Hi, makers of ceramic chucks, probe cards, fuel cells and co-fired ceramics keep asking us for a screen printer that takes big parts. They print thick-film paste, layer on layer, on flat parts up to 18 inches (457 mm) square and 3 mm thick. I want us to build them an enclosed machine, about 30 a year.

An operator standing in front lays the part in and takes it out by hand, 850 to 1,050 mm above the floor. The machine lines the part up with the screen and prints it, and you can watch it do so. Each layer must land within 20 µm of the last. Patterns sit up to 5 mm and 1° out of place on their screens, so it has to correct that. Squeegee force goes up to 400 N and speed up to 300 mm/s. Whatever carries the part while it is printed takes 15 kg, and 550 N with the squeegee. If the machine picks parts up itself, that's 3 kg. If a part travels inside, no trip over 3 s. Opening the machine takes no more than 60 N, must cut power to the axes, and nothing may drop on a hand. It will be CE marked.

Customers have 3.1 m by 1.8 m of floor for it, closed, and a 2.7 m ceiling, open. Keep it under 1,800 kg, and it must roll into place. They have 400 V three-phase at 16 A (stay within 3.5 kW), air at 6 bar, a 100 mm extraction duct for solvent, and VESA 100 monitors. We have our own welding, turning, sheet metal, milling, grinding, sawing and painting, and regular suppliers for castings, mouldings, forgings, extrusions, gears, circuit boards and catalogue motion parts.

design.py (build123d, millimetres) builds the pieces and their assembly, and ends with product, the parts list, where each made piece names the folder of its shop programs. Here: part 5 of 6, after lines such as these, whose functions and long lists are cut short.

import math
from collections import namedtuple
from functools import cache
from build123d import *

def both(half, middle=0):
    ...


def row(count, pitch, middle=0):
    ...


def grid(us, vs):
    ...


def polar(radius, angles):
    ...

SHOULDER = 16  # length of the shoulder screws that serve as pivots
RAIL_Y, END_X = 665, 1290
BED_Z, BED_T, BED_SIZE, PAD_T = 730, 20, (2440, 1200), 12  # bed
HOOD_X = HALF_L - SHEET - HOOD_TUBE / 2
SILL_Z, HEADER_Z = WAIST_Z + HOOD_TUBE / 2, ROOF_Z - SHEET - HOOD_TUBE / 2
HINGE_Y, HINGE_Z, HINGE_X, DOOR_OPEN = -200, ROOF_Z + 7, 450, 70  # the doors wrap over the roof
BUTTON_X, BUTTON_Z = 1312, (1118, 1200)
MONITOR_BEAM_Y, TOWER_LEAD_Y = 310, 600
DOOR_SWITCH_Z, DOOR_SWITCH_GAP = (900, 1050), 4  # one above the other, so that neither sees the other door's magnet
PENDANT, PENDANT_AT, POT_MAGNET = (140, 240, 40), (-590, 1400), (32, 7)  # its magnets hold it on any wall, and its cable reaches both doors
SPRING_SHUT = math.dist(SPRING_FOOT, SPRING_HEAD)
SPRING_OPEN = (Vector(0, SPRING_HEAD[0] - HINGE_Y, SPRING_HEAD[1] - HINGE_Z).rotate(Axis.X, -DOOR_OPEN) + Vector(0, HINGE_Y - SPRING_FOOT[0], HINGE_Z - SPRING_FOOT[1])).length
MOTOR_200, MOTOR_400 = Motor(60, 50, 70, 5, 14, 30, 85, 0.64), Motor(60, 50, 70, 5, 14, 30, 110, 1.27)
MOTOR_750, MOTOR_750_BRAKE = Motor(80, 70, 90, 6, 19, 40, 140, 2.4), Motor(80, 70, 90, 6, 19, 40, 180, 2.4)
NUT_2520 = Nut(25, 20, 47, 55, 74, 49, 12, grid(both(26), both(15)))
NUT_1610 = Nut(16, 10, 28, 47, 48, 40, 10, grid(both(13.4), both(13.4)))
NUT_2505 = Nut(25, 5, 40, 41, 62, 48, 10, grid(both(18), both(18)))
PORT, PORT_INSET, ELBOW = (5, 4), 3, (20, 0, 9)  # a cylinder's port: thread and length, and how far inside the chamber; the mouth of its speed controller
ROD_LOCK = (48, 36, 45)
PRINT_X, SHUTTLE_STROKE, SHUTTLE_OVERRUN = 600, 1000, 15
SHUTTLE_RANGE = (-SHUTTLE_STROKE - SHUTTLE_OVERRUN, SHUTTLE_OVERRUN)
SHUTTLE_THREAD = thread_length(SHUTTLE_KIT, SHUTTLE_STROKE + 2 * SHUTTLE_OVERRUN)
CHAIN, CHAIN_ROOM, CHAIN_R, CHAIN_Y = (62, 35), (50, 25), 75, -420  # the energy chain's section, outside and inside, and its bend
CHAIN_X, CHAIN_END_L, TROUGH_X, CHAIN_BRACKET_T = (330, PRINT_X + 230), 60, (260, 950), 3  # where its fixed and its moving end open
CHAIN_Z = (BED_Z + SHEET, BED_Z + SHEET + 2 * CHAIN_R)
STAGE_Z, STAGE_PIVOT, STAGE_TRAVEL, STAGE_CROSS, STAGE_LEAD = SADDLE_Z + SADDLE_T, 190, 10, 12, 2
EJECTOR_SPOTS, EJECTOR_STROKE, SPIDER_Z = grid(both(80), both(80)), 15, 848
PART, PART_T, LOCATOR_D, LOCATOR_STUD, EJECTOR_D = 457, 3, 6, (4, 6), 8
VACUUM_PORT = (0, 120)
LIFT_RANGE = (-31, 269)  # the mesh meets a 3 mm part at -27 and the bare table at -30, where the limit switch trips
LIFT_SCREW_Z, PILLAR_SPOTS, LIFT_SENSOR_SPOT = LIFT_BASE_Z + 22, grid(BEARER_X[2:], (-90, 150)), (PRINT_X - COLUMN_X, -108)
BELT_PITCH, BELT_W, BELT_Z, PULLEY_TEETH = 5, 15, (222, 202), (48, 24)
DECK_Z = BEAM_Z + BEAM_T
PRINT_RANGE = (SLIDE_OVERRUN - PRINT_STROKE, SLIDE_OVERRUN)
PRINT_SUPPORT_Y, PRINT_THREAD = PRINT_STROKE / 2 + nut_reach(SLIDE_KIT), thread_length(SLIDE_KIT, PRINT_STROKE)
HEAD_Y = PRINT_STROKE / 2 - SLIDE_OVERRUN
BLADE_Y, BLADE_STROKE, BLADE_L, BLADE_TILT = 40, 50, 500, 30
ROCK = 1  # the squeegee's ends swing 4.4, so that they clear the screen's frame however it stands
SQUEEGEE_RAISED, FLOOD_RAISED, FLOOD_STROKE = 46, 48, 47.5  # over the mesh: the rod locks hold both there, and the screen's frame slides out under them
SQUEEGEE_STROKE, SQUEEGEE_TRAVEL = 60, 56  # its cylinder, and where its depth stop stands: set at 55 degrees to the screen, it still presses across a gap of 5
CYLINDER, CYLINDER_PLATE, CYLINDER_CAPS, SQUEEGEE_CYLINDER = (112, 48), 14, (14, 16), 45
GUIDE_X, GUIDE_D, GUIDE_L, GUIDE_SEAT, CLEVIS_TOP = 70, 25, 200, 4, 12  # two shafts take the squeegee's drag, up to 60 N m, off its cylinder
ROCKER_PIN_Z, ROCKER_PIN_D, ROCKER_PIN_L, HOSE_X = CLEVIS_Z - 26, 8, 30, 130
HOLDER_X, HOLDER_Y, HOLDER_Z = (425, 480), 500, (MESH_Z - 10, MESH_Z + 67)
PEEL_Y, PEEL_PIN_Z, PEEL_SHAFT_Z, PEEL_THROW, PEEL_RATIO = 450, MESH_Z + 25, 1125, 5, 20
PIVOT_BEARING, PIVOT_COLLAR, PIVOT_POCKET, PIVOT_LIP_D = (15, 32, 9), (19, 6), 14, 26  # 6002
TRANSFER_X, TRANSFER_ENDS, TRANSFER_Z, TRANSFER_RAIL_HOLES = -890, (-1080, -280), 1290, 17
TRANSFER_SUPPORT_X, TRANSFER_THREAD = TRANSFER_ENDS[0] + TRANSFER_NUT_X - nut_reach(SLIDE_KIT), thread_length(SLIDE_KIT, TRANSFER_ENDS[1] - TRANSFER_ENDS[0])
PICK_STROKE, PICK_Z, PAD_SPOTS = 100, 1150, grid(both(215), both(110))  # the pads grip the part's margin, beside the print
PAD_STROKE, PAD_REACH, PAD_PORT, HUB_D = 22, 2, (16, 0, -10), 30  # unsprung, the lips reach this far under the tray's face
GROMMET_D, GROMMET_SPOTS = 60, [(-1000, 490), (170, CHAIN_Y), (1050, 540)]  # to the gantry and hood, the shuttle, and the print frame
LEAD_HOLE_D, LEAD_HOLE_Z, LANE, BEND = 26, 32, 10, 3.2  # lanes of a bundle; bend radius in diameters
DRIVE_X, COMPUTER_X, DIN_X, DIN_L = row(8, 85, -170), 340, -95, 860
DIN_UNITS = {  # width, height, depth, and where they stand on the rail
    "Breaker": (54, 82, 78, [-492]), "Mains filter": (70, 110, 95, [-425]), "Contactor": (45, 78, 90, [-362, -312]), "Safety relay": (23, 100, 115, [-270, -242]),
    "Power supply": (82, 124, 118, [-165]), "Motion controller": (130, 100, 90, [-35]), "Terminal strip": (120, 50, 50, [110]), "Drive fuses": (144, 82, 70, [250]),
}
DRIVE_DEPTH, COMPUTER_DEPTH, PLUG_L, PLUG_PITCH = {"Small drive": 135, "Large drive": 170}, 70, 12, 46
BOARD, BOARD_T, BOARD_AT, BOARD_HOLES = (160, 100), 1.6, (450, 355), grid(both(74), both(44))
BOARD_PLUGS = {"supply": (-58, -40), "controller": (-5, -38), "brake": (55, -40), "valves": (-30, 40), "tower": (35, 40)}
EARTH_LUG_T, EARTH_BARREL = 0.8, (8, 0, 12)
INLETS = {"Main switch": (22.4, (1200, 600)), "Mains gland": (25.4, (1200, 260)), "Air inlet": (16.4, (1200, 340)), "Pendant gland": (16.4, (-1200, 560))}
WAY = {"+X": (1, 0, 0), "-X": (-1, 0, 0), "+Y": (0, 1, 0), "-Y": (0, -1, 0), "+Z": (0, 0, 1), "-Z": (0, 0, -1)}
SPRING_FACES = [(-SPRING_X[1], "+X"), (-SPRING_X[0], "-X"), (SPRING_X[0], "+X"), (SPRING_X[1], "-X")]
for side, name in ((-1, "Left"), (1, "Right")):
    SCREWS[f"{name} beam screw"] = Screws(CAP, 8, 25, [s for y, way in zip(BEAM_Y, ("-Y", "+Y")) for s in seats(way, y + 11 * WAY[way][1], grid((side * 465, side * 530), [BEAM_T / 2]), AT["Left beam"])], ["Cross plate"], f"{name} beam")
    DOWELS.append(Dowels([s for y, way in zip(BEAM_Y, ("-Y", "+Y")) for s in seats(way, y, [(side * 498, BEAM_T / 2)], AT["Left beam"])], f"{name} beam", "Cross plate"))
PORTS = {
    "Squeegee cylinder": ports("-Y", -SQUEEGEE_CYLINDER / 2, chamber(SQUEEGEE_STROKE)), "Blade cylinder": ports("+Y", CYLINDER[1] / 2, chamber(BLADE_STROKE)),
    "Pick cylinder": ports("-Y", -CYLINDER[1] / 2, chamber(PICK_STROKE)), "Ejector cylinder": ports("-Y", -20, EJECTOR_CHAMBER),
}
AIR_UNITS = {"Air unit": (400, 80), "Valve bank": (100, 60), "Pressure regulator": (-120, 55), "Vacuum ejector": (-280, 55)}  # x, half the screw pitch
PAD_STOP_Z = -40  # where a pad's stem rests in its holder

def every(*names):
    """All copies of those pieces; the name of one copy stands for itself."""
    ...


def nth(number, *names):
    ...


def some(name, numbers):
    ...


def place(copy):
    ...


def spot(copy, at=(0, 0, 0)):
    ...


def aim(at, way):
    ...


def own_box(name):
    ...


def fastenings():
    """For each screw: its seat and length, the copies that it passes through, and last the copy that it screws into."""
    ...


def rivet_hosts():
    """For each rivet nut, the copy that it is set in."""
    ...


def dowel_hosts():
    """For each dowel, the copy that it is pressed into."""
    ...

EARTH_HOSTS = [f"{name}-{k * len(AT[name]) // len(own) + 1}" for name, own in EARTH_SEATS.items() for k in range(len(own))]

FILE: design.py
def earths(host, *names):
    """The studs, lugs or nuts on that sheet."""
    return [f"{name}-{k}" for name in names for k, on in enumerate(EARTH_HOSTS, 1) if on == host]


def nearest(first, second, how):
    """Joins each copy of the first piece to the nearest copy of the second."""
    return [[a, min(every(second), key=lambda b: math.dist(spot(a), spot(b))), how] for a in every(first)]


def touching(first, *others):
    """Welds between the copies of the first piece and those of the others that they abut."""

    def limits(copy):
        box = own_box(copy.rpartition("-")[0])
        return list(zip(*(sorted(pair) for pair in zip(spot(copy, box.min), spot(copy, box.max)))))

    def abut(a, b):
        shared = sorted(min(a1, b1) - max(a0, b0) for a0, a1, b0, b1 in zip(*limits(a), *limits(b)))
        return shared[0] > -0.05 and shared[1] > 10

    return [[a, b, "weld"] for a in every(first) for b in every(*others) if abut(a, b)]


CORNER_NAMES = ("U", "V", "W", "idle")  # the idle corner is the same module without screw and motor, and has no lead
SIDES = ("left", "right")
SPRING_NAMES = ("left outer", "left inner", "right inner", "right outer")
SLIDE_TURNING = ("Slide rotor", "Slide coupling", "Slide lock nut", "Slide fixed bearing", "Slide floating bearing")
SLIDE_FIXED = ("Slide motor", "Slide motor bracket", "Slide support riser", "Slide fixed support", "Slide floating support")
PADS = {f"pad {k}": copy for k, copy in enumerate(every("Suction pad"), 1)}


def controllers(*cylinders):
    """Their speed controllers, the lower one first."""
    return [f"Speed controller-{2 * list(PORTS).index(name) + k}" for name in cylinders for k in (1, 2)]


def stay(k):
    """The stay on that gas spring, if it has one."""
    return {1: ["Door stay-1"], 4: ["Door stay-2"]}.get(k, [])


def door(k):
    pair = (2 * k - 1, 2 * k)
    return [*nth(k, "Door skin", "Door rail", "Door pane", "Handle bar", "Door magnet", "Strap pin"), *some("Pane stud", range(8 * k - 7, 8 * k + 1)), *some("Pane nut", range(8 * k - 7, 8 * k + 1)),
            *earths(f"Door skin-{k}", "Earth stud", "Earth lug", "Earth nut"), *(copy for copy, host in rivet_hosts().items() if host == f"Door rail-{k}"),
            *(copy for name in ("Door cheek", "Spring lug", "Spring head pin", "Door leaf", "Pane retainer", "Handle end") for copy in some(name, pair))]


def panel_parts(k):
    """A panel, its hook, and its pairs of ledges, latches and cams."""
    pair = slice(2 * k - 2, 2 * k)
    return every("Panel", "Hood panel")[k - 1], every("Panel hook", "Hood panel hook")[k - 1], every("Panel ledge", "Hood panel ledge")[pair], every("Latch")[pair], every("Latch cam")[pair]


def bodies():
    moving = {
        "saddle": every("Saddle", "Saddle bearer", "Shuttle block", "Shuttle nut housing", "Shuttle ball nut", "Read head", "Stage base", "Stage motor", "Chain bracket", "Chain end-2"),
        "shuttle screw": every("Shuttle ball screw", "Shuttle rotor", "Shuttle coupling", "Shuttle lock nut", "Shuttle fixed bearing", "Shuttle floating bearing"),
        **{f"{n} slider": nth(k, "Stage slider") for k, n in enumerate(CORNER_NAMES, 1)},
        **{f"{n} cross slide": nth(k, "Stage cross slide") for k, n in enumerate(CORNER_NAMES, 1)},
        **{f"{n} screw": nth(k, "Stage ball screw", "Stage coupling", "Stage rotor") for k, n in enumerate(CORNER_NAMES[:3], 1)},
        "table": every("Table base", "Table top", "Table seal", "Ejector seal", "Pivot seal", "Stage pivot", "Vacuum fitting", "Ejector cylinder", "Nest") + controllers("Ejector cylinder"),
        "ejector": every("Ejector rod", "Ejector shim", "Ejector spider", "Ejector pin", "Substrate"),
        "print frame": every("Left beam", "Right beam", "Beam web", "Beam cover", "Cross plate", "Column", "Column shim", "Yoke", "Lift ball nut", "Print riser", "Print rail", "Pivot hanger", "Pivot outer ring", "Pivot spring", "Shaft hanger", "Shaft bush", "Peel motor")
        + nth(1, *SLIDE_FIXED) + some("Slide buffer", (1, 2)) + some("Limit switch", (3, 4)),
        **{f"{side} lift screw": nth(k, "Lift ball screw", "Lift fixed bearing", "Lift floating bearing", "Lift lock nut", "Screw pulley") for k, side in enumerate(SIDES, 1)},
        "lift rotor": every("Lift rotor", "Motor pulley"),
        **{f"{side} idler": nth(k, "Idler pulley") for k, side in enumerate(SIDES, 1)},
        "bridge": every("Bridge", "Bridge rib", "Print block", "Print ball nut", "Slide nut housing-1", "Squeegee cylinder", "Blade cylinder", "Guide bush", "Rod lock-1", "Rod lock-2") + controllers("Squeegee cylinder", "Blade cylinder"),
        "print screw": every("Print ball screw") + nth(1, *SLIDE_TURNING),
        "squeegee slide": nth(1, "Depth stop", "Depth lock nut") + every("Squeegee rod", "Guide shaft", "Clevis", "Rocker pin"),
        "squeegee": every("Rocker", "Tilt lug", "Squeegee holder", "Squeegee clamp", "Squeegee"),
        "flood slide": nth(2, "Depth stop", "Depth lock nut") + every("Blade slide", "Flood hanger", "Flood blade"),
        "screen holder": every("Screen rail", "Screen bar", "Screen stop", "Screen tube", "Screen mesh", "Screen clamp", "Screen pusher", "Link pin", "Pivot bush", "Pivot inner ring"),
        "peel shaft": every("Peel shaft", "Eccentric", "Eccentric pin", "Peel motor hub"),
        **{f"{side} link": nth(k, "Peel link") for k, side in enumerate(SIDES[::-1], 1)},
        "carriage": every("Carriage", "Transfer block", "Transfer ball nut", "Slide nut housing-2", "Pick cylinder", "Rod lock-3") + controllers("Pick cylinder"),
        "transfer screw": every("Transfer ball screw") + nth(2, *SLIDE_TURNING),
        "suction head": every("Pick slide", "Pad spider", "Pad holder", "Vacuum hub"),
        **{name: [copy] for name, copy in PADS.items()},
        **{f"{side} door": door(k) for k, side in enumerate(SIDES, 1)},
        **{f"{side} strap": nth(k, "Pull strap") for k, side in enumerate(SIDES, 1)},
        **{f"{n} spring {part}": nth(k, f"Gas spring {part}") + stay(k) * (part == "rod") for k, n in enumerate(SPRING_NAMES, 1) for part in ("rod", "tube")},
    }
    hosts = {name: held[-1] for name, (*_, held) in fastenings().items()} | dowel_hosts()
    return {"frame": every("Bed"), **{body: copies + [name for name, host in hosts.items() if host in copies] for body, copies in moving.items()}}


def joins():
    return [
        # MIG welds in the frames, stitch welds under the sheets, spot welds at ledges and hooks
        *touching("Low rail", "Low end rail", "Cross rail", "Foot plate", "Castor plate", "Leg"),
        *touching("Top rail", "Top end rail", "Bed bearer", "Leg"),
        *touching("Cross rail", "Floor", "Lift pillar"),
        *nearest("Bed pad", "Bed bearer", "weld"),
        *touching("End sill", "Front sill", "Rear sill", "Hood post"),
        *touching("End header", "Hood post", "Hinge beam", "Roof beam"),
        *touching("Centre post", "Front sill", "Rafter", "Spring boss"),
        *touching("Hood post", "Spring boss"),
        *touching("Rafter", "Hinge beam"),
        *touching("Rear wall", "Rear sill", "Roof beam"),
        ["Extraction spigot-1", "Rear wall-1", "weld"],
        *([wall, tube, "weld"] for k, wall in enumerate(every("Left wall", "Right wall"), 1) for tube in nth(k, "End sill", "End header")),
        *([ledge, host, "weld"] for host, numbers in PANEL_HOSTS.items() for k in numbers for ledge in panel_parts(k)[2]),
        *([angle, host, "weld"] for host, angles in SKIN_ANGLES.items() for angle in angles),
        *nearest("Panel hook", "Panel", "weld"),
        *nearest("Hood panel hook", "Hood panel", "weld"),
        *(join for pair in grid(("Door cheek", "Door rail"), ["Door skin"]) + grid(("Door cheek", "Spring lug"), ["Door rail"]) for join in nearest(*pair, "weld")),
        *([f"Screen tube-{k}", f"Screen tube-{k % 4 + 1}", "weld"] for k in range(1, 5)),
        *nearest("Screen tube", "Screen mesh", "glue"),
        *nearest("Door seal", "Front sill", "glue"),
        *nearest("Door buffer", "Rafter", "glue"),
        *([f"{size} buffer-{2 * k - end}", f"{size} {support} support-{k}", "glue"] for _, size, k in SCREW_AXES for end, support in ((1, "fixed"), (0, "floating"))),
        *nearest("Pendant magnet", "Right wall", "magnet"),
        *([copy, host, "press"] for copy, host in dowel_hosts().items()),
        *([copy, host, "stake"] for copy, host in rivet_hosts().items()),
        *([copy, host, "press"] for copy, host in zip(every("Earth stud"), EARTH_HOSTS)),
        *([f"Pane stud-{k + 1}", every("Door skin", "Left wall", "Right wall")[k // 8], "press"] for k in range(32)),
        *(join for how, pairs in (("press", PRESSED), ("snap", SNAPPED), ("clamp", CLAMPED)) for pair in pairs for join in nearest(*pair, how)),
        # A floating bearing sits on its journal behind a circlip, which is not drawn
        *([part, shaft, how] for shaft, size, k in SCREW_AXES for part, how in ((f"{size} coupling-{k}", "clamp"), (f"{size} floating bearing-{k}", "press"))),
        *([f"Lift floating bearing-{k}", f"Lift ball screw-{k}", "press"] for k in (1, 2)),
        *([copy, "DIN rail-1", "clamp"] for copy in every(*DIN_UNITS)),
        *(["Substrate-1", copy, "rests"] for copy in every("Ejector pin")),
    ]


PANEL_HOSTS = {"Front skin-1": (1, 2), "Rear skin-1": (3, 4), "End skin-1": (5,), "End skin-2": (6,), "Rear wall-1": (7, 8)}
SKIN_ANGLES = {host: some("Skin ledge", pair) + some("Skin foot", pair) for host, pair in (("Front skin-1", (1, 2)), ("Rear skin-1", (3, 4)))}
SCREW_AXES = [("Shuttle ball screw-1", "Shuttle", 1), ("Print ball screw-1", "Slide", 1), ("Transfer ball screw-1", "Slide", 2)]
PRESSED = [("Pivot inner ring", "Pivot bush"), ("Shaft bush", "Shaft hanger"), ("Eccentric pin", "Eccentric"), ("Eccentric pin", "Peel shaft"),
           ("Screen stop-1", "Screen rail-2"), ("Screen stop-2", "Screen rail-1"), ("Board standoff", "Backplate")]
SNAPPED = [("Grommet", "Bed"), ("Plate grommet", "Backplate"), ("Header grommet", "End header"), ("Floor plug", "Floor")]
CLAMPED = [("Shuttle coupling", "Shuttle rotor"), ("Slide coupling", "Slide rotor"), ("Stage coupling", "Stage rotor"), ("Stage coupling", "Stage ball screw"), ("Screw pulley", "Lift ball screw"),
           ("Motor pulley", "Lift rotor"), ("Peel motor hub", "Peel shaft"), ("Squeegee clamp", "Squeegee"), ("Door stay", "Gas spring rod")]


def joint(name, kind, on, moves, copy, way, span=None, at=(0, 0, 0), **more):
    """A joint at a point of that copy, along one of the copy's own axes."""
    return {"name": name, "type": kind, "on": on, "moves": moves, "at": spot(copy, at), "axis": aim(place(copy), way), **({"range": list(span)} if span else {}), **more}


TRANSFER_RANGE = [x - TRANSFER_X for x in TRANSFER_ENDS]


def joints():
    corners, springs = list(enumerate(CORNER_NAMES, 1)), list(enumerate(SPRING_NAMES, 1))
    return [
        joint("shuttle", "slide", "frame", "saddle", "Saddle bearer-1", "+X", SHUTTLE_RANGE, (0, 0, -25)),
        joint("shuttle screw", "hinge", "frame", "shuttle screw", "Shuttle fixed bearing-1", "+X", at=(15, 0, 0)),
        *(joint(f"align {n}", "slide", "saddle", f"{n} slider", f"Stage slider-{k}", "+X", both(STAGE_TRAVEL), (0, 0, 16)) for k, n in corners),
        *(joint(f"{n} cross", "slide", f"{n} slider", f"{n} cross slide", f"Stage slider-{k}", "+Y", both(STAGE_CROSS), (0, 0, 54)) for k, n in corners),
        *(joint(f"{n} screw", "hinge", "saddle", f"{n} screw", f"Stage ball screw-{k}", "+X", at=(50, 0, 0)) for k, n in corners[:3]),
        joint("table turn", "hinge", "U cross slide", "table", "Stage pivot-1", "+Z", at=(0, 0, 66)),
        joint("ejector", "slide", "table", "ejector", "Ejector rod-1", "+Z", (0, EJECTOR_STROKE), (0, 0, -30)),
        joint("lift", "slide", "frame", "print frame", "Column bush-1", "+Z", LIFT_RANGE, (0, 0, 60)),
        *(joint(f"{side} lift screw", "hinge", "frame", f"{side} lift screw", f"Lift ball screw-{k}", "-X", at=(25, 0, 0)) for k, side in enumerate(SIDES, 1)),
        joint("lift rotor", "hinge", "frame", "lift rotor", "Lift rotor-1", "+X"),
        *(joint(f"{side} idler", "hinge", "frame", f"{side} idler", f"Idler stud-{k}", "+Z", at=(0, 0, sum(BELT_Z) / 2)) for k, side in enumerate(SIDES, 1)),
        joint("print stroke", "slide", "print frame", "bridge", "Print block-3", "+X", PRINT_RANGE, (0, 0, 12)),
        joint("print screw", "hinge", "print frame", "print screw", "Slide fixed bearing-1", "+X", at=(12, 0, 0)),
        joint("squeegee", "slide", "bridge", "squeegee slide", "Squeegee rod-1", "+Z", (-SQUEEGEE_TRAVEL, 0), (0, 0, 20)),
        joint("squeegee balance", "hinge", "squeegee slide", "squeegee", "Rocker-1", "+Y", both(ROCK), holds_by="load"),
        joint("flood blade", "slide", "bridge", "flood slide", "Blade slide-1", "+Z", (-FLOOD_STROKE, 0), (0, 0, 20)),
        joint("peel-off", "hinge", "print frame", "peel shaft", "Shaft bush-1", "+X", (0, 180)),
        *(joint(f"{side} link", "hinge", "peel shaft", f"{side} link", f"Peel link-{k}", "+X") for k, side in enumerate(SIDES[::-1], 1)),
        joint("screen tilt", "hinge", "print frame", "screen holder", "Pivot inner ring-1", "+Z", at=(0, 0, PIVOT_BEARING[2] / 2)),
        joint("transfer", "slide", "frame", "carriage", "Transfer block-1", "-X", TRANSFER_RANGE, (0, 0, 12)),
        joint("transfer screw", "hinge", "frame", "transfer screw", "Slide fixed bearing-2", "+X", at=(12, 0, 0)),
        joint("pick", "slide", "carriage", "suction head", "Pick slide-1", "+Z", (-PICK_STROKE, 0), (0, 0, 20)),
        *(joint(name, "slide", "suction head", name, copy, "+Z", (0, PAD_STROKE), (0, 0, PAD_STOP_Z)) for name, copy in PADS.items()),
        *(joint(f"{side} door", "hinge", "frame", f"{side} door", f"Hinge leaf-{2 * k}", "-X", (0, DOOR_OPEN), holds_by=nth(2 * k, "Gas spring tube", "Gas spring rod")) for k, side in enumerate(SIDES, 1)),
        *(joint(f"{side} strap", "hinge", f"{side} door", f"{side} strap", f"Pull strap-{k}", "+X", slack=True) for k, side in enumerate(SIDES, 1)),
        *(joint(f"{n} spring swing", "hinge", "frame", f"{n} spring rod", f"Gas spring rod-{k}", "+X") for k, n in springs),
        *(joint(f"{n} spring", "slide", f"{n} spring rod", f"{n} spring tube", f"Gas spring rod-{k}", "+Z", (0, SPRING_OPEN - SPRING_SHUT), (0, 0, 300)) for k, n in springs),
    ]


def loops():
    def pin_at(between, copy, at, way):
        return {"between": between, "at": spot(copy, at), "axis": aim(place(copy), way)}

    return [
        *(pin_at([f"{n} cross slide", "table"], f"Stage pivot-{k}", (0, 0, 66), "+Z") for k, n in enumerate(CORNER_NAMES[1:], 2)),
        *(pin_at([f"{side} link", "screen holder"], f"Link pin-{k}", (0, 0, SHOULDER / 2), "+Z") for k, side in enumerate(SIDES[::-1], 1)),
        *(pin_at([f"{n} spring tube", f"{n.split()[0]} door"], f"Spring head pin-{k}", (0, 0, SHOULDER / 2), "+Z") for k, n in enumerate(SPRING_NAMES, 1)),
    ]


def stops():
    ends = [
        ("shuttle", SHUTTLE_RANGE, *(["Shuttle ball nut-1", buffer] for buffer in every("Shuttle buffer"))),
        ("lift", LIFT_RANGE, ["Yoke-1", "Bumper-3"], ["Yoke-1", "Bumper-1"]),
        ("print stroke", PRINT_RANGE, *(["Print ball nut-1", buffer] for buffer in some("Slide buffer", (2, 1)))),
        ("transfer", TRANSFER_RANGE, *(["Transfer ball nut-1", buffer] for buffer in some("Slide buffer", (3, 4)))),
        ("squeegee", (-SQUEEGEE_TRAVEL, 0), nth(1, "Depth stop", "Rod lock"), every("Squeegee rod", "Squeegee cylinder")),
        ("flood blade", (-FLOOD_STROKE, 0), nth(2, "Depth stop", "Rod lock"), every("Blade slide", "Blade cylinder")),
        ("squeegee balance", both(ROCK), *[every("Rocker", "Clevis")] * 2),
        ("pick", (-PICK_STROKE, 0), *[every("Pick slide", "Pick cylinder")] * 2),
        *((name, (0, PAD_STROKE), *[nth(k, "Suction pad", "Pad holder")] * 2) for k, name in enumerate(PADS, 1)),
        ("ejector", (0, EJECTOR_STROKE), *[every("Ejector rod", "Ejector cylinder")] * 2),
        *((f"align {n}", both(STAGE_TRAVEL), *[nth(k, "Stage slider", "Stage base")] * 2) for k, n in enumerate(CORNER_NAMES[:3], 1)),
        *((f"{side} door", (0, DOOR_OPEN), [f"Door cheek-{k + 1}", "Door buffer-1"], nth(2 * k, "Gas spring tube", "Gas spring rod")) for k, side in enumerate(SIDES, 1)),
    ]
    return [{"joint": name, "at": at, "between": pair} for name, span, *pairs in ends for at, pair in zip(span, pairs)]


def couples():
    def ball_drive(screw_joint, drive, lead, shaft, nut_copy):
        return {"follows": screw_joint, "drive": drive, "ratio": 360 / lead, "between": [shaft, nut_copy], "unit": True}

    return [
        ball_drive("shuttle screw", "shuttle", NUT_2520.lead, *every("Shuttle ball screw", "Shuttle ball nut")),
        *(ball_drive(f"{n} screw", f"align {n}", -STAGE_LEAD, *nth(k, "Stage ball screw", "Stage slider")) for k, n in enumerate(CORNER_NAMES[:3], 1)),
        ball_drive("print screw", "print stroke", -NUT_1610.lead, *every("Print ball screw", "Print ball nut")),
        ball_drive("transfer screw", "transfer", NUT_1610.lead, *every("Transfer ball screw", "Transfer ball nut")),
        ball_drive("left lift screw", "lift", -NUT_2505.lead, *nth(1, "Lift ball screw", "Lift ball nut")),
        {"follows": "lift rotor", "drive": "left lift screw", "between": ["Motor pulley-1", "Screw pulley-1"], "belt": "Lift belt-1"},
        {"follows": "right lift screw", "drive": "lift rotor", "between": ["Screw pulley-2", "Motor pulley-1"], "belt": "Lift belt-2"},
        *({"follows": f"{side} idler", "drive": "lift rotor", "between": [f"Idler pulley-{k}", "Motor pulley-1"], "belt": f"Lift belt-{k}"} for k, side in enumerate(SIDES, 1)),
    ]


def drives():
    def servo(name, by, motor, lead, speed, **more):
        """A ball screw at 90 %; the motor gives three times its rated torque for a moment."""
        force = round(0.9 * 2 * math.pi * motor.torque / lead * 1000, -1)
        return {"joint": name, "by": by, "rated": force, "peak": 3 * force, "speed": speed, **more}

    def air(name, by, bore_d, rod_d, speed, **more):
        """A cylinder at 5 bar, and at 7; its speed controllers set the speed."""
        area = math.pi / 4 * (bore_d**2 - rod_d**2)
        return {"joint": name, "by": by, "rated": round(0.5 * area), "peak": round(0.7 * area), "speed": speed, **more}

    peel = round(0.85 * PEEL_RATIO * MOTOR_200.torque, 1)
    return [
        servo("shuttle", every("Shuttle motor", "Shuttle rotor"), MOTOR_750, NUT_2520.lead, 500),
        *(servo(f"align {n}", nth(k, "Stage motor", "Stage rotor"), MOTOR_200, STAGE_LEAD, 20) for k, n in enumerate(CORNER_NAMES[:3], 1)),
        servo("lift", every("Lift motor", "Lift rotor"), MOTOR_750_BRAKE, NUT_2505.lead * PULLEY_TEETH[1] / PULLEY_TEETH[0], 50, brake=True),
        servo("print stroke", nth(1, "Slide motor", "Slide rotor"), MOTOR_400, NUT_1610.lead, 300),
        servo("transfer", nth(2, "Slide motor", "Slide rotor"), MOTOR_400, NUT_1610.lead, 400),
        {"joint": "peel-off", "by": every("Peel motor", "Peel motor hub"), "rated": peel, "peak": round(3 * peel), "speed": 180, "brake": True},
        air("squeegee", every("Squeegee cylinder", "Squeegee rod"), 32, 12, 100, brake=True),
        air("flood blade", every("Blade cylinder", "Blade slide"), 32, 12, 100, brake=True),
        air("pick", every("Pick cylinder", "Pick slide"), 32, 12, 200, brake=True),
        air("ejector", every("Ejector cylinder", "Ejector rod"), 25, 12, 50, brake=True),
    ]


def put(names, way=None, travel=100, **more):
    """One step of the order; it comes from that way."""
    return [{"put": every(*([names] if isinstance(names, str) else names)), **({"from": list(WAY.get(way, way)), "travel": travel} if way else {}), **more}]


def each(names, way, travel=100):
    """Steps for copies that each come along one of their own axes."""
    steps = {}
    for copy in every(*([names] if isinstance(names, str) else names)):
        steps.setdefault(tuple(aim(place(copy), way)), []).append(copy)
    return [step for heading_, copies in steps.items() for step in put(copies, heading_, travel)]


def unit(copies, way, travel=100):
    """The parts of one bought unit, along an axis of the first."""
    return put(copies, tuple(aim(place(copies[0]), way)), travel)


def aside(name, steps, way=None, travel=100, **more):
    return [{"group": name, "steps": steps}, *put("@" + name, way, travel, **more)]


def riveting(*hosts):
    return each([copy for copy, host in rivet_hosts().items() if host in every(*hosts)], "+Z", 50)


def dowelling(*hosts):
    return each([copy for copy, host in dowel_hosts().items() if host in every(*hosts)], "+Z", 30)


def shimming(*numbers):
    """Slides those shims in from the middle of the machine."""
    def inward(copy):
        x, y, _ = spot(copy)
        return (0, -math.copysign(1, y), 0) if abs(x) < END_X else (-math.copysign(1, x), 0, 0)

    return [step for copy in some("Frame shim", numbers) for step in put(copy, inward(copy), 80)]


def studded(host, way=None, travel=100):
    """A sheet, with its earth studs pressed in beforehand."""
    return aside(host.replace("-", " ").lower() + " with studs", put(host) + each(earths(host, "Earth stud"), "-Z", 30), way, travel)


def earthing(host):
    return each(earths(host, "Earth lug"), "+Z", 50) + each(earths(host, "Earth nut"), "+Z", 50)


def way_in(name, seat, length):
    """A screw's moves from its seat outward; some come round the motor or the hood that stands over them."""
    def out(travel):
        return tuple(travel * v for v in aim(seat, "+Z"))

    if name.startswith("Slide motor"):
        return out(MOTOR_400.length + length), (0, 0, 150)
    if name.startswith(("Sill", "End sill")):
        return out(65), (0, -23, 0) if name.startswith("Sill") else (-math.copysign(54, seat.position.X), 0, 0), out(1250)
    if name.startswith("Lift base"):
        return out(120), (0, -1000, 0)
    return (out(length + 45),)


def with_screws(steps, waiting):
    """The same order, with each screw driven as soon as all that it joins is there."""
    order, there, groups = [], set(), {}
    for step in steps:
        if "group" in step:
            inner, groups["@" + step["group"]] = with_screws(step["steps"], waiting)
            order.append({**step, "steps": inner})
            continue
        order.append(step)
        there |= {copy for name in step["put"] for copy in groups.get(name, [name])}
        ready = {}
        for name in [name for name, (*_, held) in waiting.items() if there.issuperset(held)]:
            ready.setdefault(way_in(name, *waiting.pop(name)[:2]), []).append(name)
        for path, names in ready.items():
            order += put(names, path=[list(move) for move in path])
    return order, there


def screw_axis(axis, size, k, length):
    """Builds a ball screw up with its housing and supports, and lays it on its bracket and riser."""
    up = tuple(aim(place(f"{size} motor bracket-{k}"), "+Z"))
    return put(nth(k, f"{size} motor bracket", f"{size} support riser"), up) + aside(f"{axis} screw", [
        *put([f"{axis} ball screw", f"{axis} ball nut"]),
        *unit(nth(k, f"{size} nut housing"), "-X", length + 80),
        *unit([f"{size} buffer-{2 * k - 1}"], "+X", 130), *unit([f"{size} buffer-{2 * k}"], "+X"),
        *unit(nth(k, f"{size} fixed support", f"{size} fixed bearing"), "+X"),
        *unit(nth(k, f"{size} lock nut"), "+X"),
        *unit(nth(k, f"{size} coupling"), "+X"),
        *unit(nth(k, f"{size} floating support", f"{size} floating bearing"), "+X"),
    ], up)


def panels(host):
    """Welds the ledges behind a skin, hooks its panels in and latches them."""
    steps, slanting = [], tuple(aim(place(host), (0, *polar(1, [150])[0])))
    for k in PANEL_HOSTS[host]:
        panel, hook, ledges, latches, cams = panel_parts(k)
        steps += each(ledges, "+Y", 40) + aside(f"panel {k}", put(panel) + studded(hook, tuple(aim(place(hook), "+Y"))) + earthing(hook) + each(latches, "-Y"), slanting) + each(cams, "+Y", 40)
    return steps


def glazing(k, pane_copy):
    studs = range(8 * k - 7, 8 * k + 1)
    return each(some("Pane stud", studs), "-Z", 30) + each(pane_copy, "+Y") + each(some("Pane retainer", (2 * k - 1, 2 * k)), "+Y", 30) + each(some("Pane nut", studs), "+Z", 30)


def base_steps():
    return [
        *put("Low rail-1"), *put(["Low end rail", "Cross rail"], "+Y"), *put("Low rail-2", "+Y"), *put(["Foot plate", "Castor plate"], "-Z"), *put("Lift pillar", "+Z"), *put("Leg", "+Z"), *studded("Floor-1", "+Z", 600),
        *aside("top frame", [*put("Top rail-1"), *put(["Top end rail", "Bed bearer"], "+Y"), *put("Top rail-2", "+Y"), *put("Bed pad", "+Z")], "+Z"),
        *riveting("Low rail", "Low end rail", "Cross rail", "Top rail", "Top end rail", "Bed bearer"), *earthing("Floor-1"), *dowelling("Bed pad", "Lift pillar"),
        *(step for k in range(1, 5) for step in put(nth(k, "Castor fork", "Castor wheel"), "-Z") + aside(f"foot {k}", put(nth(k, "Foot", "Foot pad")) + put(f"Foot nut-{k}", "+Z"), "-Z")),
        *put("Fan", "+Z"),
        *aside("control gear", [
            *studded("Backplate-1"), *riveting("Backplate"), *earthing("Backplate-1"), *put("Board standoff", "+Y", 30),
            *put(["DIN rail", "Wire duct", "Small drive", "Large drive", "Vision computer", "Interface board", "Plate grommet"], "-Y"), *put(list(DIN_UNITS), "-X", DIN_L + 80),
        ], "-Y", 520),
        *aside("air gear", put("Air plate") + riveting("Air plate") + put(list(AIR_UNITS), "+Y"), "+Y", 520), *shimming(*range(13, 17)),
    ]


def lift_steps():
    return [
        *aside("lift drive", [
            *put("Lift base"), *put("Base rib", "+Z"), *put("Lift motor plate", "-Z"), *put(["Lift motor", "Lift rotor"], "+Z"), *put("Motor pulley", "-Z"), *put(["Bumper-3", "Bumper-4", "Lift switch-1"], "+Z"),
            *(step for k in (1, 2) for step in put(nth(k, "Idler stud", "Idler pulley"), "-Z")),
        ], path=[[0, 0, 80], [1450, 0, 0]]),
        *(step for k in (1, 2) for step in put(nth(k, "Lift fixed support", "Lift fixed bearing"), "+Z") + aside(f"lift screw {k}", put(nth(k, "Lift ball screw", "Lift ball nut")) + put(f"Yoke-{k}", "+Z", 400), "+Z", 600)),
        *put("Lift lock nut", "-Z", 160), *put("Screw pulley", "-Z", 160), *put("Lift belt", in_place="wound"), *put("Floor plug", "-Z", 40),
        *aside("bed", [
            *put("Bed"), *(step for k in (1, 2) for step in put(nth(k, "Lift floating support", "Lift floating bearing"), "-Z")), *put(["Bumper-1", "Bumper-2", "Lift switch-2"], "-Z"), *put(["Grommet", "Column bush"], "+Z"), *dowelling("Bed"),
        ], "+Z", 150),
        *put("Column", "+Z", 520), *put("Column shim", "+Z"),
    ]


def shuttle_steps():
    def corner(k):
        parts = put(nth(k, "Stage base", "Stage slider", "Stage cross slide", "Stage pivot", "Stage ball screw")[: 5 if k < 4 else 4])
        return aside(f"stage corner {k}", parts + unit(nth(k, "Stage coupling"), "+X") + unit(nth(k, "Stage motor", "Stage rotor"), "+X"), "+Z") if k < 4 else put(parts[0]["put"], "+Z")

    return [
        *put(["Shuttle rail", "Linear scale", "Limit switch-1", "Limit switch-2", "Chain trough"], "+Z"), *put("Shuttle block", "+X", 480),
        *screw_axis("Shuttle", "Shuttle", 1, SHUTTLE_THREAD), *put(["Shuttle motor", "Shuttle rotor"], "-X"),
        *put("Saddle bearer", "+Z"), *put("Read head", "-Y"), *put("Saddle", "+Z"), *dowelling("Saddle"), *put("Chain bracket", "-Y"), *put("Chain end", "+Z"),
        *(step for k in range(1, 5) for step in corner(k)),
        *aside("table base", [*put("Table base"), *put(["Ejector cylinder", "Ejector rod"], "-Z"), *each(controllers("Ejector cylinder"), "+Z", 30), *put("Ejector shim", "-Z"), *put("Ejector spider", "-Z"), *put("Ejector pin", "+Z"), *put("Vacuum fitting", "-Z", 30)], "+Z"),
        *put("Pivot seal", "+Z"),
        *aside("table top", put("Table top") + put(["Table seal", "Ejector seal"], "-Z"), "+Z"), *put(["Nest", "Substrate"], "+Z"),
    ]


def gantry_steps():
    cameras = [step for k in (1, 2) for step in aside(f"camera {k}", put(f"Camera slide-{k}") + put(f"Camera-{k}", "+Z", 160) + each(f"Focus lock-{k}", "+Z"), "+X", 600)]
    return put("Tray post", "+Z") + put("Tray", "+Z") + put("Locating pin", "+Z") + aside("gantry", [
        *put("Gantry beam"), *dowelling("Gantry beam"), *put(["Transfer riser", "Limit switch-5", "Limit switch-6"], "-Y"), *put("Transfer rail", "-Y"), *put("Transfer block", "-X", 450),
        *screw_axis("Transfer", "Slide", 2, TRANSFER_THREAD), *put(["Slide motor-2", "Slide rotor-2"], "-X"), *put("Carriage", "-Y"),
        *aside("suction head", [
            *put(["Pick cylinder", "Pick slide"]), *put("Rod lock-3", "+Z", 170), *each(controllers("Pick cylinder"), "+Z", 30), *put("Pad spider", "-Z"), *put("Vacuum hub", "-Z"),
            *(step for k in range(1, 5) for step in put(nth(k, "Pad holder", "Suction pad"), "-Z")),
        ], "-Y"),
        *put("Gantry cheek-1", "-X"), *put("Camera rod", "+X"), *cameras, *each("Slide lock", "+Z"), *put("Gantry cheek-2", "+X"), *put("Gantry foot", "+X"),
    ], "+Z", 650)


def print_steps():
    def side(k, beam):
        return [*put(beam), *dowelling(beam), *put([f"Print riser-{k}", f"Beam web-{3 - k}"], "+Z"), *put(f"Print rail-{k}", "+Z"), *put(some("Print block", (2 * k - 1, 2 * k)), "+Y", 300)]

    def hanger(k, way):
        return aside(f"shaft hanger {k}", put(f"Shaft hanger-{k}") + each(f"Shaft bush-{k}", "-X"), way, 150)

    def pivot(k, way):
        return aside(f"pivot {k}", put(f"Pivot bush-{k}") + put(nth(k, "Pivot inner ring", "Pivot outer ring"), way, 40), way, 40)

    screen = [*put("Screen tube-1"), *put("Screen tube-2", "+X"), *put("Screen tube-4", "-X"), *put("Screen tube-3", "+Y"), *put("Screen mesh", "-Z")]
    holder = [
        *put("Screen bar-1"), *put("Screen rail", "+Y"), *put("Screen bar-2", "+Y"), *put("Screen stop", "-Z"), *aside("screen", screen, "-Y", 1000), *each(["Screen clamp", "Screen pusher"], "+Z"),
        *pivot(1, "-X"), *pivot(2, "+X"), *put("Pivot spring", "+X", 40), *each("Pivot hanger", "+X", 40),
    ]
    squeegee = [*put("Squeegee holder"), *each("Squeegee", "+Y"), *each("Squeegee clamp", "+Y"), *each("Tilt lug", "+Z"), *put("Rocker", "+Z")]
    head = [
        *put("Bridge"), *put(["Bridge rib", "Guide bush"], "+Z", 120), *put(["Squeegee cylinder", "Squeegee rod"], "-Z", 180), *put(["Blade cylinder", "Blade slide"], "-Z", 180),
        *each(controllers("Squeegee cylinder", "Blade cylinder"), "+Z", 30), *put(["Rod lock-1", "Rod lock-2"], "+Z", 150), *put("Depth stop", "+Z"), *put("Depth lock nut", "+Z"),
        *aside("flood blade", put("Flood hanger") + put("Flood blade", "-Y"), "-Z"), *aside("squeegee guide", put("Clevis") + put("Guide shaft", "+Z"), "-Z", GUIDE_L + 20),
        *aside("squeegee", squeegee, "-Z", 150), *put("Rocker pin", "-Y"),
    ]
    return [
        *aside("print frame", [
            *side(1, "Left beam"), *put("Cross plate-1", "-Y"), *aside("right side", side(2, "Right beam"), "+Y"), *put("Cross plate-2", "+Y"), *hanger(2, "-Z"),
            *aside("peel shaft", put("Peel shaft") + each("Eccentric", "+X", 160) + each("Eccentric pin", "-Z") + each("Peel link", "+X", 160), path=[[30, 0, 0], [0, 0, -150]]), *hanger(1, "+X"),
            *aside("screen holder", holder, "-Z", 200), *each("Link pin", "+Z", 50), *put(["Peel motor", "Peel motor hub"], "+X", 120),
        ], "+Z", 250),
        *put(["Limit switch-3", "Limit switch-4"], "+Z"), *screw_axis("Print", "Slide", 1, PRINT_THREAD), *put(["Slide motor-1", "Slide rotor-1"], path=[[0, 35, 0], [0, 0, 150]]),
        *aside("bridge", head, "+Z", 320), *put("Beam cover", "+Z"),
    ]


def cabinet_steps():
    def door_steps(k):
        pair = (2 * k - 1, 2 * k)
        return aside(f"door {k}", [
            *studded(f"Door skin-{k}"), *put(f"Door rail-{k}", "+Y"), *put(some("Spring lug", pair), "-Z"), *put(f"Door cheek-{2 * k - 1}", "-X"), *put(f"Door cheek-{2 * k}", "+X"),
            *riveting(f"Door rail-{k}"), *earthing(f"Door skin-{k}"), *glazing(k, f"Door pane-{k}"), *unit([f"Handle bar-{k}", *some("Handle end", pair)], "+Z"), *put(f"Door magnet-{k}", "+Y"),
            *put(f"Pull strap-{k}", "+Y"), *each(f"Strap pin-{k}", "+Z", 30),
        ], "-Y", 600) + [step for j in pair for step in put(nth(j, "Hinge leaf", "Door leaf"), "+Z")]

    def through_roof(copies, way, travel):
        return put(copies, path=[[travel * v for v in WAY[way]], [0, 0, -30], [0, 580, 0], [0, 0, 600]])

    def spring(k, way):
        """An outer spring has its stay clipped on beforehand."""
        parts = nth(k, "Gas spring rod", "Gas spring tube")
        if not stay(k):
            return through_roof(parts, way, 50)
        return [{"group": f"spring {k}", "steps": put(parts) + each(stay(k), "-Y", 40)}, *through_roof(f"@spring {k}", way, 50)]

    hood = [
        *put("End sill-1"), *put(["Front sill", "Rear sill"], "+X"), *put("End sill-2", "+X"), *put(["Hood post", "Centre post"], "+Z"), *put("Rafter", "+Z"), *put("End header", "+Z"),
        *put(["Hinge beam", "Roof beam"], "+Z"), *put("Spring boss", "-Y"), *put("Left wall", "-X"), *put("Right wall", "+X"), *studded("Rear wall-1", "+Y"), *put("Extraction spigot", "+Y"),
        *riveting("End header", "Hinge beam", "Roof beam", "Centre post"), *earthing("Rear wall-1"), *panels("Rear wall-1"),
        *glazing(3, "End pane-1"), *glazing(4, "End pane-2"), *(step for k in range(1, 5) for step in unit(nth(k, "Start bezel", "Start button"), "+Z")), *(step for k in (1, 2) for step in unit(nth(k, "Stop bezel", "Stop button"), "+Z")),
        *(step for numbers, inward in (((1, 2), 150), ((3, 4), -150)) for step in put(some("Button nut", numbers), path=[[0, 46, 0], [inward, 0, 0]])), *each(some("Button nut", (5, 6)), "-Z"),
        *aside("monitor", put(["Monitor", "Monitor screen"]) + put("Monitor bracket", "+Y"), "-Z"), *put("Header grommet-1", path=[[0, 0, -30], [100, 0, 0], [0, 0, 150]]), *put(["Door switch", "Door seal"], "-Y"), *put("Door buffer", "+Z"),
    ]
    inlets = each(list(INLETS), "+Z") + each(["Main switch body", "Gland nut", "Air inlet nut", "Pendant gland nut"], "-Z")
    skins = [step for host in every("End skin", "Front skin", "Rear skin") for step in aside(host.replace("-", " ").lower(), put(host) + [step for angle in SKIN_ANGLES.get(host, []) for step in each(angle, "+Y")] + panels(host) + inlets * (host == "Rear skin-1"), tuple(aim(place(host), "-Y")), 150)]
    springs = [step for k, (_, way) in enumerate(SPRING_FACES, 1) for step in spring(k, way) + through_roof(nth(k, "Spring foot pin", "Spring head pin"), way, 50)]
    return skins + shimming(*range(1, 13)) + aside("hood", hood, "+Z", 750) + aside("pendant", put(["Pendant", "Pendant screen", "Pendant stop"]) + put("Pendant magnet", "-X", 30), "+X") + door_steps(1) + door_steps(2) + springs + aside("roof", studded("Roof-1") + earthing("Roof-1"), "+Z") + put("Header grommet-2", "+Z") + put(["Tower base", "Green lamp", "Amber lamp", "Red lamp"], "+Z")


def order():
    return with_screws(base_steps() + lift_steps() + shuttle_steps() + gantry_steps() + print_steps() + cabinet_steps(), dict(fastenings()))[0]


def to(x=None, y=None, z=None):
    """One move of a cable's route: the coordinates that change."""
    return (x, y, z)


def lane(number, *moves):
    """The same moves in one of the sixteen lanes of a bundle, or in its middle, which takes a 4 mm line."""
    i, j = divmod(number, 4)
    shift = [LANE * (v - 1.5) * (number != MIDDLE) for v in (i, j, (i + j) % 4)]
    return [move if isinstance(move, str) else tuple(None if v is None else v + s for v, s in zip(move, shift)) for move in moves]


def onto(target, axes):
    """The last moves to a terminal, along the axes named."""
    return [tuple(v if axis in move else None for axis, v in zip("xyz", target)) for move in axes.split()]


def cable(d, *route, finish="black rubber"):
    """A route with its corners rounded. After a body's name it goes on, by a free loop, from a new point on that body."""
    runs, here = [("frame", [])], (0, 0, 0)
    for move in route:
        if isinstance(move, str):
            runs.append((move, []))
            continue
        here = [old if new is None else new for old, new in zip(here, move)]
        if not runs[-1][1] or math.dist(here, runs[-1][1][-1]) > 0.01:
            runs[-1][1].append(Vector(here))
    through = []
    for body, points in (run for run in runs if run[1]):
        ways = [(b - a).normalized() for a, b in zip(points, points[1:])]
        stations = [(points[0], ways[0])]
        for corner, before, after in zip(points[1:], ways, ways[1:]):
            short = BEND * d * math.tan(math.radians(before.get_angle(after)) / 2)
            stations += [(corner - before * short, before), (corner + after * short, after)] * (short > 0.1)
        through += [[body, [round(v, 1) for v in at], [round(v, 3) + 0 for v in way]] for at, way in stations + [(points[-1], ways[-1])]]
    return {"d": d, "finish": finish, "through": through}


def hose(d, *route):
    return cable(d, *route, finish="#1668c4 plastic")


def terminal(copy, level=1, across=0):
    """A terminal on the upper or lower shoulder of a unit on the rail."""
    _, high, deep, _ = DIN_UNITS[copy.rpartition("-")[0]]
    return spot(copy, (across, 20 - deep, level * 3 * high / 8))


def drive_plug(k, level, up=0):
    """A plug of a drive: mains and 24 V above, network and torque-off in the middle, motor below."""
    copy = every(*DRIVE_DEPTH)[k]
    return spot(copy, (0, -DRIVE_DEPTH[copy.rpartition("-")[0]] - PLUG_L, level * PLUG_PITCH + up))


def board_plug(name):
    return spot("Interface board-1", (*BOARD_PLUGS[name], BOARD_T + 10))


def computer_plug(k):
    return spot("Vision computer-1", (row(4, 40)[k], -COMPUTER_DEPTH - PLUG_L, -50))


def motor_plug(copy, m, side=0):
    """The top of a motor's connector, or one of its sides."""
    return spot(copy, (m.length - 36, 9 * side, m.flange / 2 + (6 if side else 12)))


def jumper(d, start, end, out=-470):
    """A lead between two terminals in front of the backplate."""
    return cable(d, start, to(y=out), *onto(end, "xz y"), finish="dark grey rubber")


FLOOR_RUN, DECK_RUN, BED_RUN, GANTRY_RUN = 260, 665, 800, 1375  # the heights at which the bundles lie
MIDDLE = 16
BLADE_CYLINDERS = ("Squeegee cylinder", "Blade cylinder")


def from_drive(k, n):
    return [drive_plug(k, -1), to(y=drive_plug(k, -1)[1] - 40), to(z=spot("Plate grommet-1")[2]), to(y=-250), *lane(n, to(y=-100, z=FLOOR_RUN), to(y=200), to(x=-62))]


def over_plate(start, n):
    return [start, to(y=start[1] - 45), *lane(n, to(z=DECK_RUN))]


def from_strip(k, n):
    return over_plate(terminal("Terminal strip-1", 1, row(20, 4.2, -10)[k]), n)


def from_valve(station, port=0):
    """Station 0 feeds the clamps' and the squeegee's valves; then come squeegee, flood blade, pushers, clamps, pick, ejector, and the rod locks' outlets."""
    return [spot("Valve bank-1", (row(8, 22)[station], -55 - PLUG_L, both(24)[port]))]


def to_gantry(n, *more):
    return lane(n, to(y=GROMMET_SPOTS[0][1]), to(z=570), to(x=GROMMET_SPOTS[0][0]), to(z=BED_RUN), *more)


def up_gantry(n, *more):
    return to_gantry(n, to(-1165, 400), to(z=GANTRY_RUN), *more)


def to_saddle(n, *more):
    """Lanes 4 to 11, which lie in two rows of four in the chain."""
    (x, y), layer = GROMMET_SPOTS[1], both(5.5)[n < 8]
    return [
        *lane(n, to(y=440), to(z=FLOOR_RUN), to(x=x), to(z=560), to(y=y)), to(z=CHAIN_Z[0] + CHAIN[1] / 2 + layer), to(x=CHAIN_X[0]),
        "saddle", to(x=CHAIN_X[1], z=CHAIN_Z[1] + CHAIN[1] / 2 - layer), *lane(n, to(x=PRINT_X + 115), to(y=-310, z=870), *more),
    ]


def to_right(n, *more):
    return lane(n, to(y=GROMMET_SPOTS[2][1]), to(z=FLOOR_RUN), to(x=GROMMET_SPOTS[2][0]), to(z=BED_RUN), to(y=625), *more)


def to_print_frame(n, x, *more):
    return to_right(n, to(x=1272), to(z=1560), "print frame", (x, 595, 1385), *more)


def to_bridge(n, x, y, *more):
    """In a free loop to a place over the bridge, from its middle."""
    return [*to_print_frame(n, 1100, to(z=1345), to(y=0), to(z=1400)), "bridge", (PRINT_X + x, HEAD_Y + y, 1340), *more]


def to_blade(k, n, offset, end):
    """On through the bridge, and round the guides to the outer side of a blade's cylinder."""
    return to_bridge(n, HOSE_X + offset[0], both(BLADE_Y)[k] + offset[1], to(z=end[2]), to(PRINT_X + 95, end[1]), to(x=end[0]))


def to_carriage(n, x, y=0):
    return [*up_gantry(n, to(y=150), to(x=sum(TRANSFER_ENDS) / 2), to(z=1430)), "carriage", (TRANSFER_X + x, 70, 1530), to(y=y)]

def earth_straps():
    def lug(host, k=0):
        return spot(earths(host, "Earth lug")[k], EARTH_BARREL)

    def inward(hook):
        return spot(earths(hook, "Earth lug")[0], (*EARTH_BARREL[:2], 50))

    routes = [
        [spot("Mains gland-1", (0, 0, -12)), to(y=660), to(x=-1235), to(y=-350), *onto(lug("Backplate-1"), "xz y")],
        [spot("Mains gland-1", (0, 0, -12)), to(y=680), *onto(lug("Floor-1", 8), "xy z")],
        [lug("Backplate-1", 1), to(y=lug("Floor-1", 7)[1]), *onto(lug("Floor-1", 7), "x z")],
        [terminal("Terminal strip-1", -1, 50), to(y=-380), *onto(lug("Backplate-1", 2), "xz y")],
        [lug("Floor-1", 6), *onto(lug("Rear wall-1", 2), "xz y")],
        *([lug(hook), inward(hook), to(z=300), *onto(lug("Floor-1", k), "xy z")] for k, hook in enumerate(every("Panel hook"))),
        *([lug(hook), inward(hook), *onto(lug("Rear wall-1", k), "xz y")] for k, hook in enumerate(every("Hood panel hook"))),
        *([lug("Roof-1", k), to(z=1810), to(y=HINGE_Y - 20), f"{side} door", [*lug(f"Door skin-{k + 1}")[:2], 1860], lug(f"Door skin-{k + 1}")] for k, side in enumerate(SIDES)),
    ]
    return [cable(4, *route, finish="#6fae2e rubber") for route in routes]


def supply_cables():
    mains = [("Breaker-1", "Mains filter-1", -1), ("Mains filter-1", "Contactor-1", 1), ("Contactor-1", "Contactor-2", -1), ("Mains filter-1", "Power supply-1", -1)]
    strip = [terminal("Terminal strip-1", -1, x) for x in row(7, 14, -8)]
    switch = [[x, y, z + up] for x, y, z in [spot("Main switch body-1", (0, 0, -60))] for up in both(13)]
    return [
        cable(11, spot("Mains gland-1", (0, 0, 32)), to(y=570), *onto(switch[0], "z y")),
        cable(10, switch[1], to(y=560), to(x=-1215, y=400), to(y=-440), *onto(terminal("Breaker-1"), "xz y")),
        *(jumper(6, terminal(a, level, 5), terminal(b, level, -5), -440 - 5 * k) for k, (a, b, level) in enumerate(mains)),
        jumper(8, terminal("Contactor-2"), terminal("Drive fuses-1"), -490),
        *(jumper(6, terminal("Drive fuses-1", -1, x), drive_plug(k, 1, 7), -540) for k, x in enumerate(row(8, 18))),
        *(jumper(d, drive_plug(k, level, -9), drive_plug(k + 1, level, up), drive_plug(k + 1, 0)[1] - 35) for d, level, up in ((5, 1, -2), (6, 0, 7)) for k in range(7)),
        jumper(6, terminal("Motion controller-1", -1, -50), drive_plug(0, 0, 7), -505),
        jumper(4, terminal("Safety relay-1", -1, -7), terminal("Safety relay-2", -1, 7), -425),
        jumper(4, terminal("Safety relay-2", -1, -7), drive_plug(0, 0), -480),
        jumper(6, terminal("Motion controller-1", -1, 50), computer_plug(0), -530),
        jumper(7, terminal("Motion controller-1", -1, 25), board_plug("controller"), -420),
        *(jumper(4, terminal("Safety relay-1", 1, 10 * k - 5), terminal(f"Contactor-{k + 1}", 1, 14), -425 - 6 * k) for k in (0, 1)),
        *(jumper(5, start, end, -455 - 6 * k) for k, (start, end) in enumerate(zip(strip, [
            terminal("Power supply-1", -1, 15), terminal("Safety relay-1", -1), terminal("Safety relay-2", -1), terminal("Motion controller-1", -1),
            drive_plug(0, 1, -2), board_plug("supply"), spot("Vision computer-1", (-90, -COMPUTER_DEPTH, 50)),
        ]))),
        *(cable(4, *from_strip(k, k), to(y=-130), to(z=560), *onto(spot(f"Fan-{k + 1}", (0, -60, 20)), "x z y")) for k in (0, 1)),
        *(cable(6, *over_plate(start, n), to(y=330 + 8 * n), to(z=560), *onto(spot(copy, at), "xy z")) for n, (start, copy, at) in enumerate([
            (board_plug("valves"), "Valve bank-1", (60, -30, 52)), (terminal("Motion controller-1", 1, -50), "Pressure regulator-1", (0, -30, 47)),
            (terminal("Motion controller-1", 1, -30), "Vacuum ejector-1", (0, -30, 47)), (terminal("Motion controller-1", 1, -10), "Air unit-1", (0, -30, 25)),
            (terminal("Safety relay-2"), "Air unit-1", (20, -30, 25)),
        ])),
    ]


def motor_cables():
    def stage(k, side):
        return motor_plug(f"Stage motor-{k}", MOTOR_200, side)

    transfer = motor_plug("Slide motor-2", MOTOR_400)
    return [
        cable(9, *from_drive(0, 4), *to_saddle(4, to(y=-260)), *onto(stage(1, -1), "xz y")),
        cable(9, *from_drive(1, 7), *to_saddle(7, to(y=100)), *onto(stage(2, 1), "xz y")),
        cable(9, *from_drive(2, 5), *to_saddle(5, to(y=-130)), *onto(stage(3, 1), "yz x")),
        cable(9, *from_drive(3, 1), *to_print_frame(1, 1000), *onto(motor_plug("Slide motor-1", MOTOR_400, 1), "yz x")),
        cable(9, *from_drive(4, 6), *to_print_frame(6, 1000, to(z=1130), to(x=1120), to(y=-350)), *onto(spot("Peel motor-1", (38, 30, -115)), "xz y")),
        cable(9, *from_drive(5, 3), *up_gantry(3), to(transfer[0], 200), to(y=-25), *onto(transfer, "z y")),
        cable(9, *from_drive(6, 15), *to_gantry(15, to(y=120)), *onto(motor_plug("Shuttle motor-1", MOTOR_750, -1), "xz y")),
        cable(9, *from_drive(7, 8), to(y=380), to(x=480), *onto(motor_plug("Lift motor-1", MOTOR_750_BRAKE), "z y x")),
        jumper(5, board_plug("brake"), terminal("Safety relay-2", 1, 7), -445),
        cable(5, *over_plate(terminal("Safety relay-2", 1, -7), 8), to(y=395), to(z=FLOOR_RUN), to(x=520), *onto(motor_plug("Lift motor-1", MOTOR_750_BRAKE, 1), "xz y")),
    ]


def signal_cables():
    def buttons(first, side, *route):
        low, high = (spot(f"Start bezel-{k}", (0, 0, -37)) for k in (first, first + 1))
        inner = side * (BUTTON_X - 9)
        return [cable(4, *route, to(x=side * 1280), to(y=low[1]), to(z=low[2] - 3), to(x=inner)), cable(4, (inner, low[1], low[2] + 3), to(x=side * 1284), to(z=high[2]), to(x=inner))]

    def switch(k):
        return spot(f"Limit switch-{k}", (0, -5, 4))

    def door_switch(k, end):
        return spot(f"Door switch-{k}", (0, -13, 44 * end))

    def reed(k, n):
        """To the outer side of a blade's cylinder, between its ports."""
        port = controllers(BLADE_CYLINDERS[k])[0]
        x, y, z = spot(port, (15, 0, 14))
        return cable(4, *from_strip(14 + k, n), *to_blade(k, n, (-8, 0), (x, y, z + 27)), to(y=spot(port)[1]))

    return [
        *(cable(3, *from_strip(1 + k, k), *to_gantry(k, to(y=380)), to(-720, 150, BED_Z + 4), to(y=65 + 5 * k), *onto(spot(f"Limit switch-{k}", (13, 0, 4)), "x y")) for k in (1, 2)),
        *(cable(3, *from_strip(1 + k, n), *to_print_frame(n, 1000), to(z=DECK_Z + 4), to(x=1187 + 2 * k), *onto(switch(k), "y x")) for k, n in ((3, 3), (4, 7))),
        *(cable(3, *from_strip(1 + k, n), *up_gantry(n, to(y=115)), *onto(switch(k), "xy z")) for k, n in ((5, 4), (6, 5))),
        cable(4, *from_strip(8, 2), to(y=LIFT_SENSOR_SPOT[1]), to(z=560), to(x=-62), to(z=215), *onto(spot("Lift switch-1", (0, 0, -12)), "x z")),
        cable(4, *from_strip(9, 14), *to_gantry(14), to(x=-975, y=LIFT_SENSOR_SPOT[1], z=BED_Z + 20), *onto(spot("Lift switch-2", (0, 0, -12)), "x z")),
        cable(5, *over_plate(drive_plug(6, 0, 0), 6), *to_saddle(6), *onto(spot("Read head-1", (35, 0, 20)), "z y x")),
        cable(6, *over_plate(computer_plug(1), 6), *up_gantry(6, to(y=-170), to(x=-800)), to(x=-700, z=1450), *onto(spot("Camera-1", (0, 0, 232)), "xy z")),
        cable(6, *over_plate(computer_plug(2), 7), *up_gantry(7, to(y=170)), *onto(spot("Camera-2", (0, 0, 232)), "xy z")),
        cable(7, *over_plate(computer_plug(3), 9), *up_gantry(9, to(y=260)), *onto(spot("Monitor-1", (100, 28, -110)), "xy z")),
        cable(5, *over_plate(board_plug("tower"), 11), *to_gantry(11), to(y=TOWER_LEAD_Y), to(x=-HOOD_X), to(z=HEADER_Z), *onto(spot("Tower base-1", (0, 0, 110)), "y z")),
        *buttons(1, -1, *from_strip(10, 0), *to_gantry(0)),
        *buttons(3, 1, *from_strip(11, 12), *to_right(12)),
        cable(5, *from_strip(12, 13), *to_right(13), to(x=1272), *onto(spot("Stop bezel-1", (0, 0, -45)), "y z x")),
        cable(4, *from_strip(19, MIDDLE), *to_right(MIDDLE), *onto(spot("Stop bezel-2", (0, 0, -35)), "y x"), to(z=BUTTON_Z[1] - 10)),
        cable(7, *from_strip(18, 9), to(y=590), *onto(spot("Pendant gland-1", (0, 0, 70)), "z x y"), *onto(spot("Pendant-1", (-40, -PENDANT[1] / 2, PENDANT[2] / 2)), "x y z")),
        reed(0, 10), reed(1, 11),
        cable(4, *from_strip(16, 12), *to_carriage(12, -40, -45), *onto(spot("Pick cylinder-1", (-40, -CYLINDER[1] / 2, 70)), "z y")),
        cable(4, *from_strip(17, 8), *to_saddle(8, to(y=-120)), *onto(spot("Ejector cylinder-1", (20, 0, -20)), "yz x")),
        cable(5, *from_strip(13, 15), *to_right(15), to(x=1245), *onto(door_switch(2, -1), "y x z")),
        cable(3, door_switch(1, 1), to(z=DOOR_SWITCH_Z[1] + 65), *onto(door_switch(2, 1), "x z")),
    ]


def hoses():
    def side(copy, half, y=-30):
        return spot(copy, (half, y, 0))

    def mouths(cylinder):
        return [spot(copy, ELBOW) for copy in controllers(cylinder)]

    def lock(k, end):
        return spot(f"Rod lock-{k}", (end * ROD_LOCK[0] / 2, 0, ROD_LOCK[2] / 2))

    def pad_hose(copy, at):
        return hose(6, "suction head", spot(copy, (math.hypot(*at) - HUB_D / 2, 0, PAD_PORT[2])), spot(copy, PAD_PORT))

    clamps, pushers = ([sorted(spot(copy, (0, y, 16)) for y in both(20)) for copy in every(name)] for name in ("Screen clamp", "Screen pusher"))
    return [
        hose(10, spot("Air inlet-1", (0, 0, -12)), to(y=450), *onto(side("Air unit-1", 85), "z y x")),
        *(hose(10, side(a, -half_a), side(b, half_b)) for a, half_a, b, half_b in (("Air unit-1", 85, "Valve bank-1", 95), ("Valve bank-1", 95, "Pressure regulator-1", 25))),
        hose(8, side("Air unit-1", 0, -64), to(y=405), to(z=520), to(x=-270), *onto(side("Vacuum ejector-1", -32), "z y x")),
        hose(8, spot("Pressure regulator-1", (0, -55 - PLUG_L, 20)), to(y=400), *onto(from_valve(0, 1)[0], "xz y")),
        hose(6, spot("Air unit-1", (-20, -64, 0)), to(y=400), to(z=360), *onto(from_valve(0, 0)[0], "x z y")),
        *(hose(6, *from_valve(1 + k, port), *to_blade(k, n, (2, both(4.5)[port]), mouths(BLADE_CYLINDERS[k])[port])) for k, lanes in enumerate(((9, 2), (14, 5))) for port, n in enumerate(lanes)),
        hose(6, *from_valve(3), *to_print_frame(4, 1000), to(z=1100), *onto(spot("Screen pusher-2", (15, 0, 16)), "y x z")),
        hose(6, *from_valve(4), *to_print_frame(0, 1000), *onto(clamps[3][1], "z x y")),
        *(hose(6, "screen holder", a[1], b[0]) for a, b in (pushers, clamps[:2], clamps[2:])),
        hose(6, "screen holder", clamps[2][0], to(y=10 - HOLDER_Y), *onto(clamps[0][0], "x y")),
        *(hose(6, *from_valve(5, port), *to_carriage(n, 80 - 10 * port, mouth[1]), *onto(mouth, "z x")) for port, (n, mouth) in enumerate(zip((10, 8), mouths("Pick cylinder")))),
        *(hose(6, *from_valve(6, port), *to_saddle(n, to(y=-120)), *onto(mouth, "yz x")) for port, (n, mouth) in enumerate(zip((10, 9), mouths("Ejector cylinder")))),
        hose(4, *from_valve(7, 0), *to_bridge(8, HOSE_X, 0), to(z=lock(2, 1)[2]), to(PRINT_X + 90, lock(2, 1)[1]), lock(2, 1)),
        hose(4, "bridge", lock(2, -1), to(x=PRINT_X - 42), *onto(lock(1, -1), "y x")),
        hose(4, *from_valve(7, 1), *to_carriage(MIDDLE, -70), *onto(lock(3, -1), "z x")),
        hose(8, spot("Vacuum ejector-1", (-16, -80 - PLUG_L, 20)), *to_saddle(11), to(y=20), to(y=VACUUM_PORT[1], z=845), *onto(spot("Vacuum fitting-1", (0, 0, 20)), "x z")),
        hose(8, spot("Vacuum ejector-1", (16, -80 - PLUG_L, 20)), *to_carriage(13, 45, -85), to(z=1290), "suction head", (TRANSFER_X, -85, 1180), *onto(spot("Vacuum hub-1", (0, -HUB_D / 2, PAD_PORT[2])), "z y")),
        *(pad_hose(copy, at) for copy, at in zip(every("Pad holder"), PAD_SPOTS)),
    ]


LOAD_X = PRINT_X - SHUTTLE_STROKE
GAP, PRINT_SPAN = 2, (-590, 0)  # from mesh to part; where the squeegee comes down on the nest, and where it lifts
PAD_GIVE = PAD_REACH + PART_T + EJECTOR_STROKE  # on the raised part


def doors(angle):
    return {f"{side} {part}": angle for side in SIDES for part in ("door", "strap")}


def pick(level, give=0):
    return {"pick": level, **dict.fromkeys(PADS, give)}
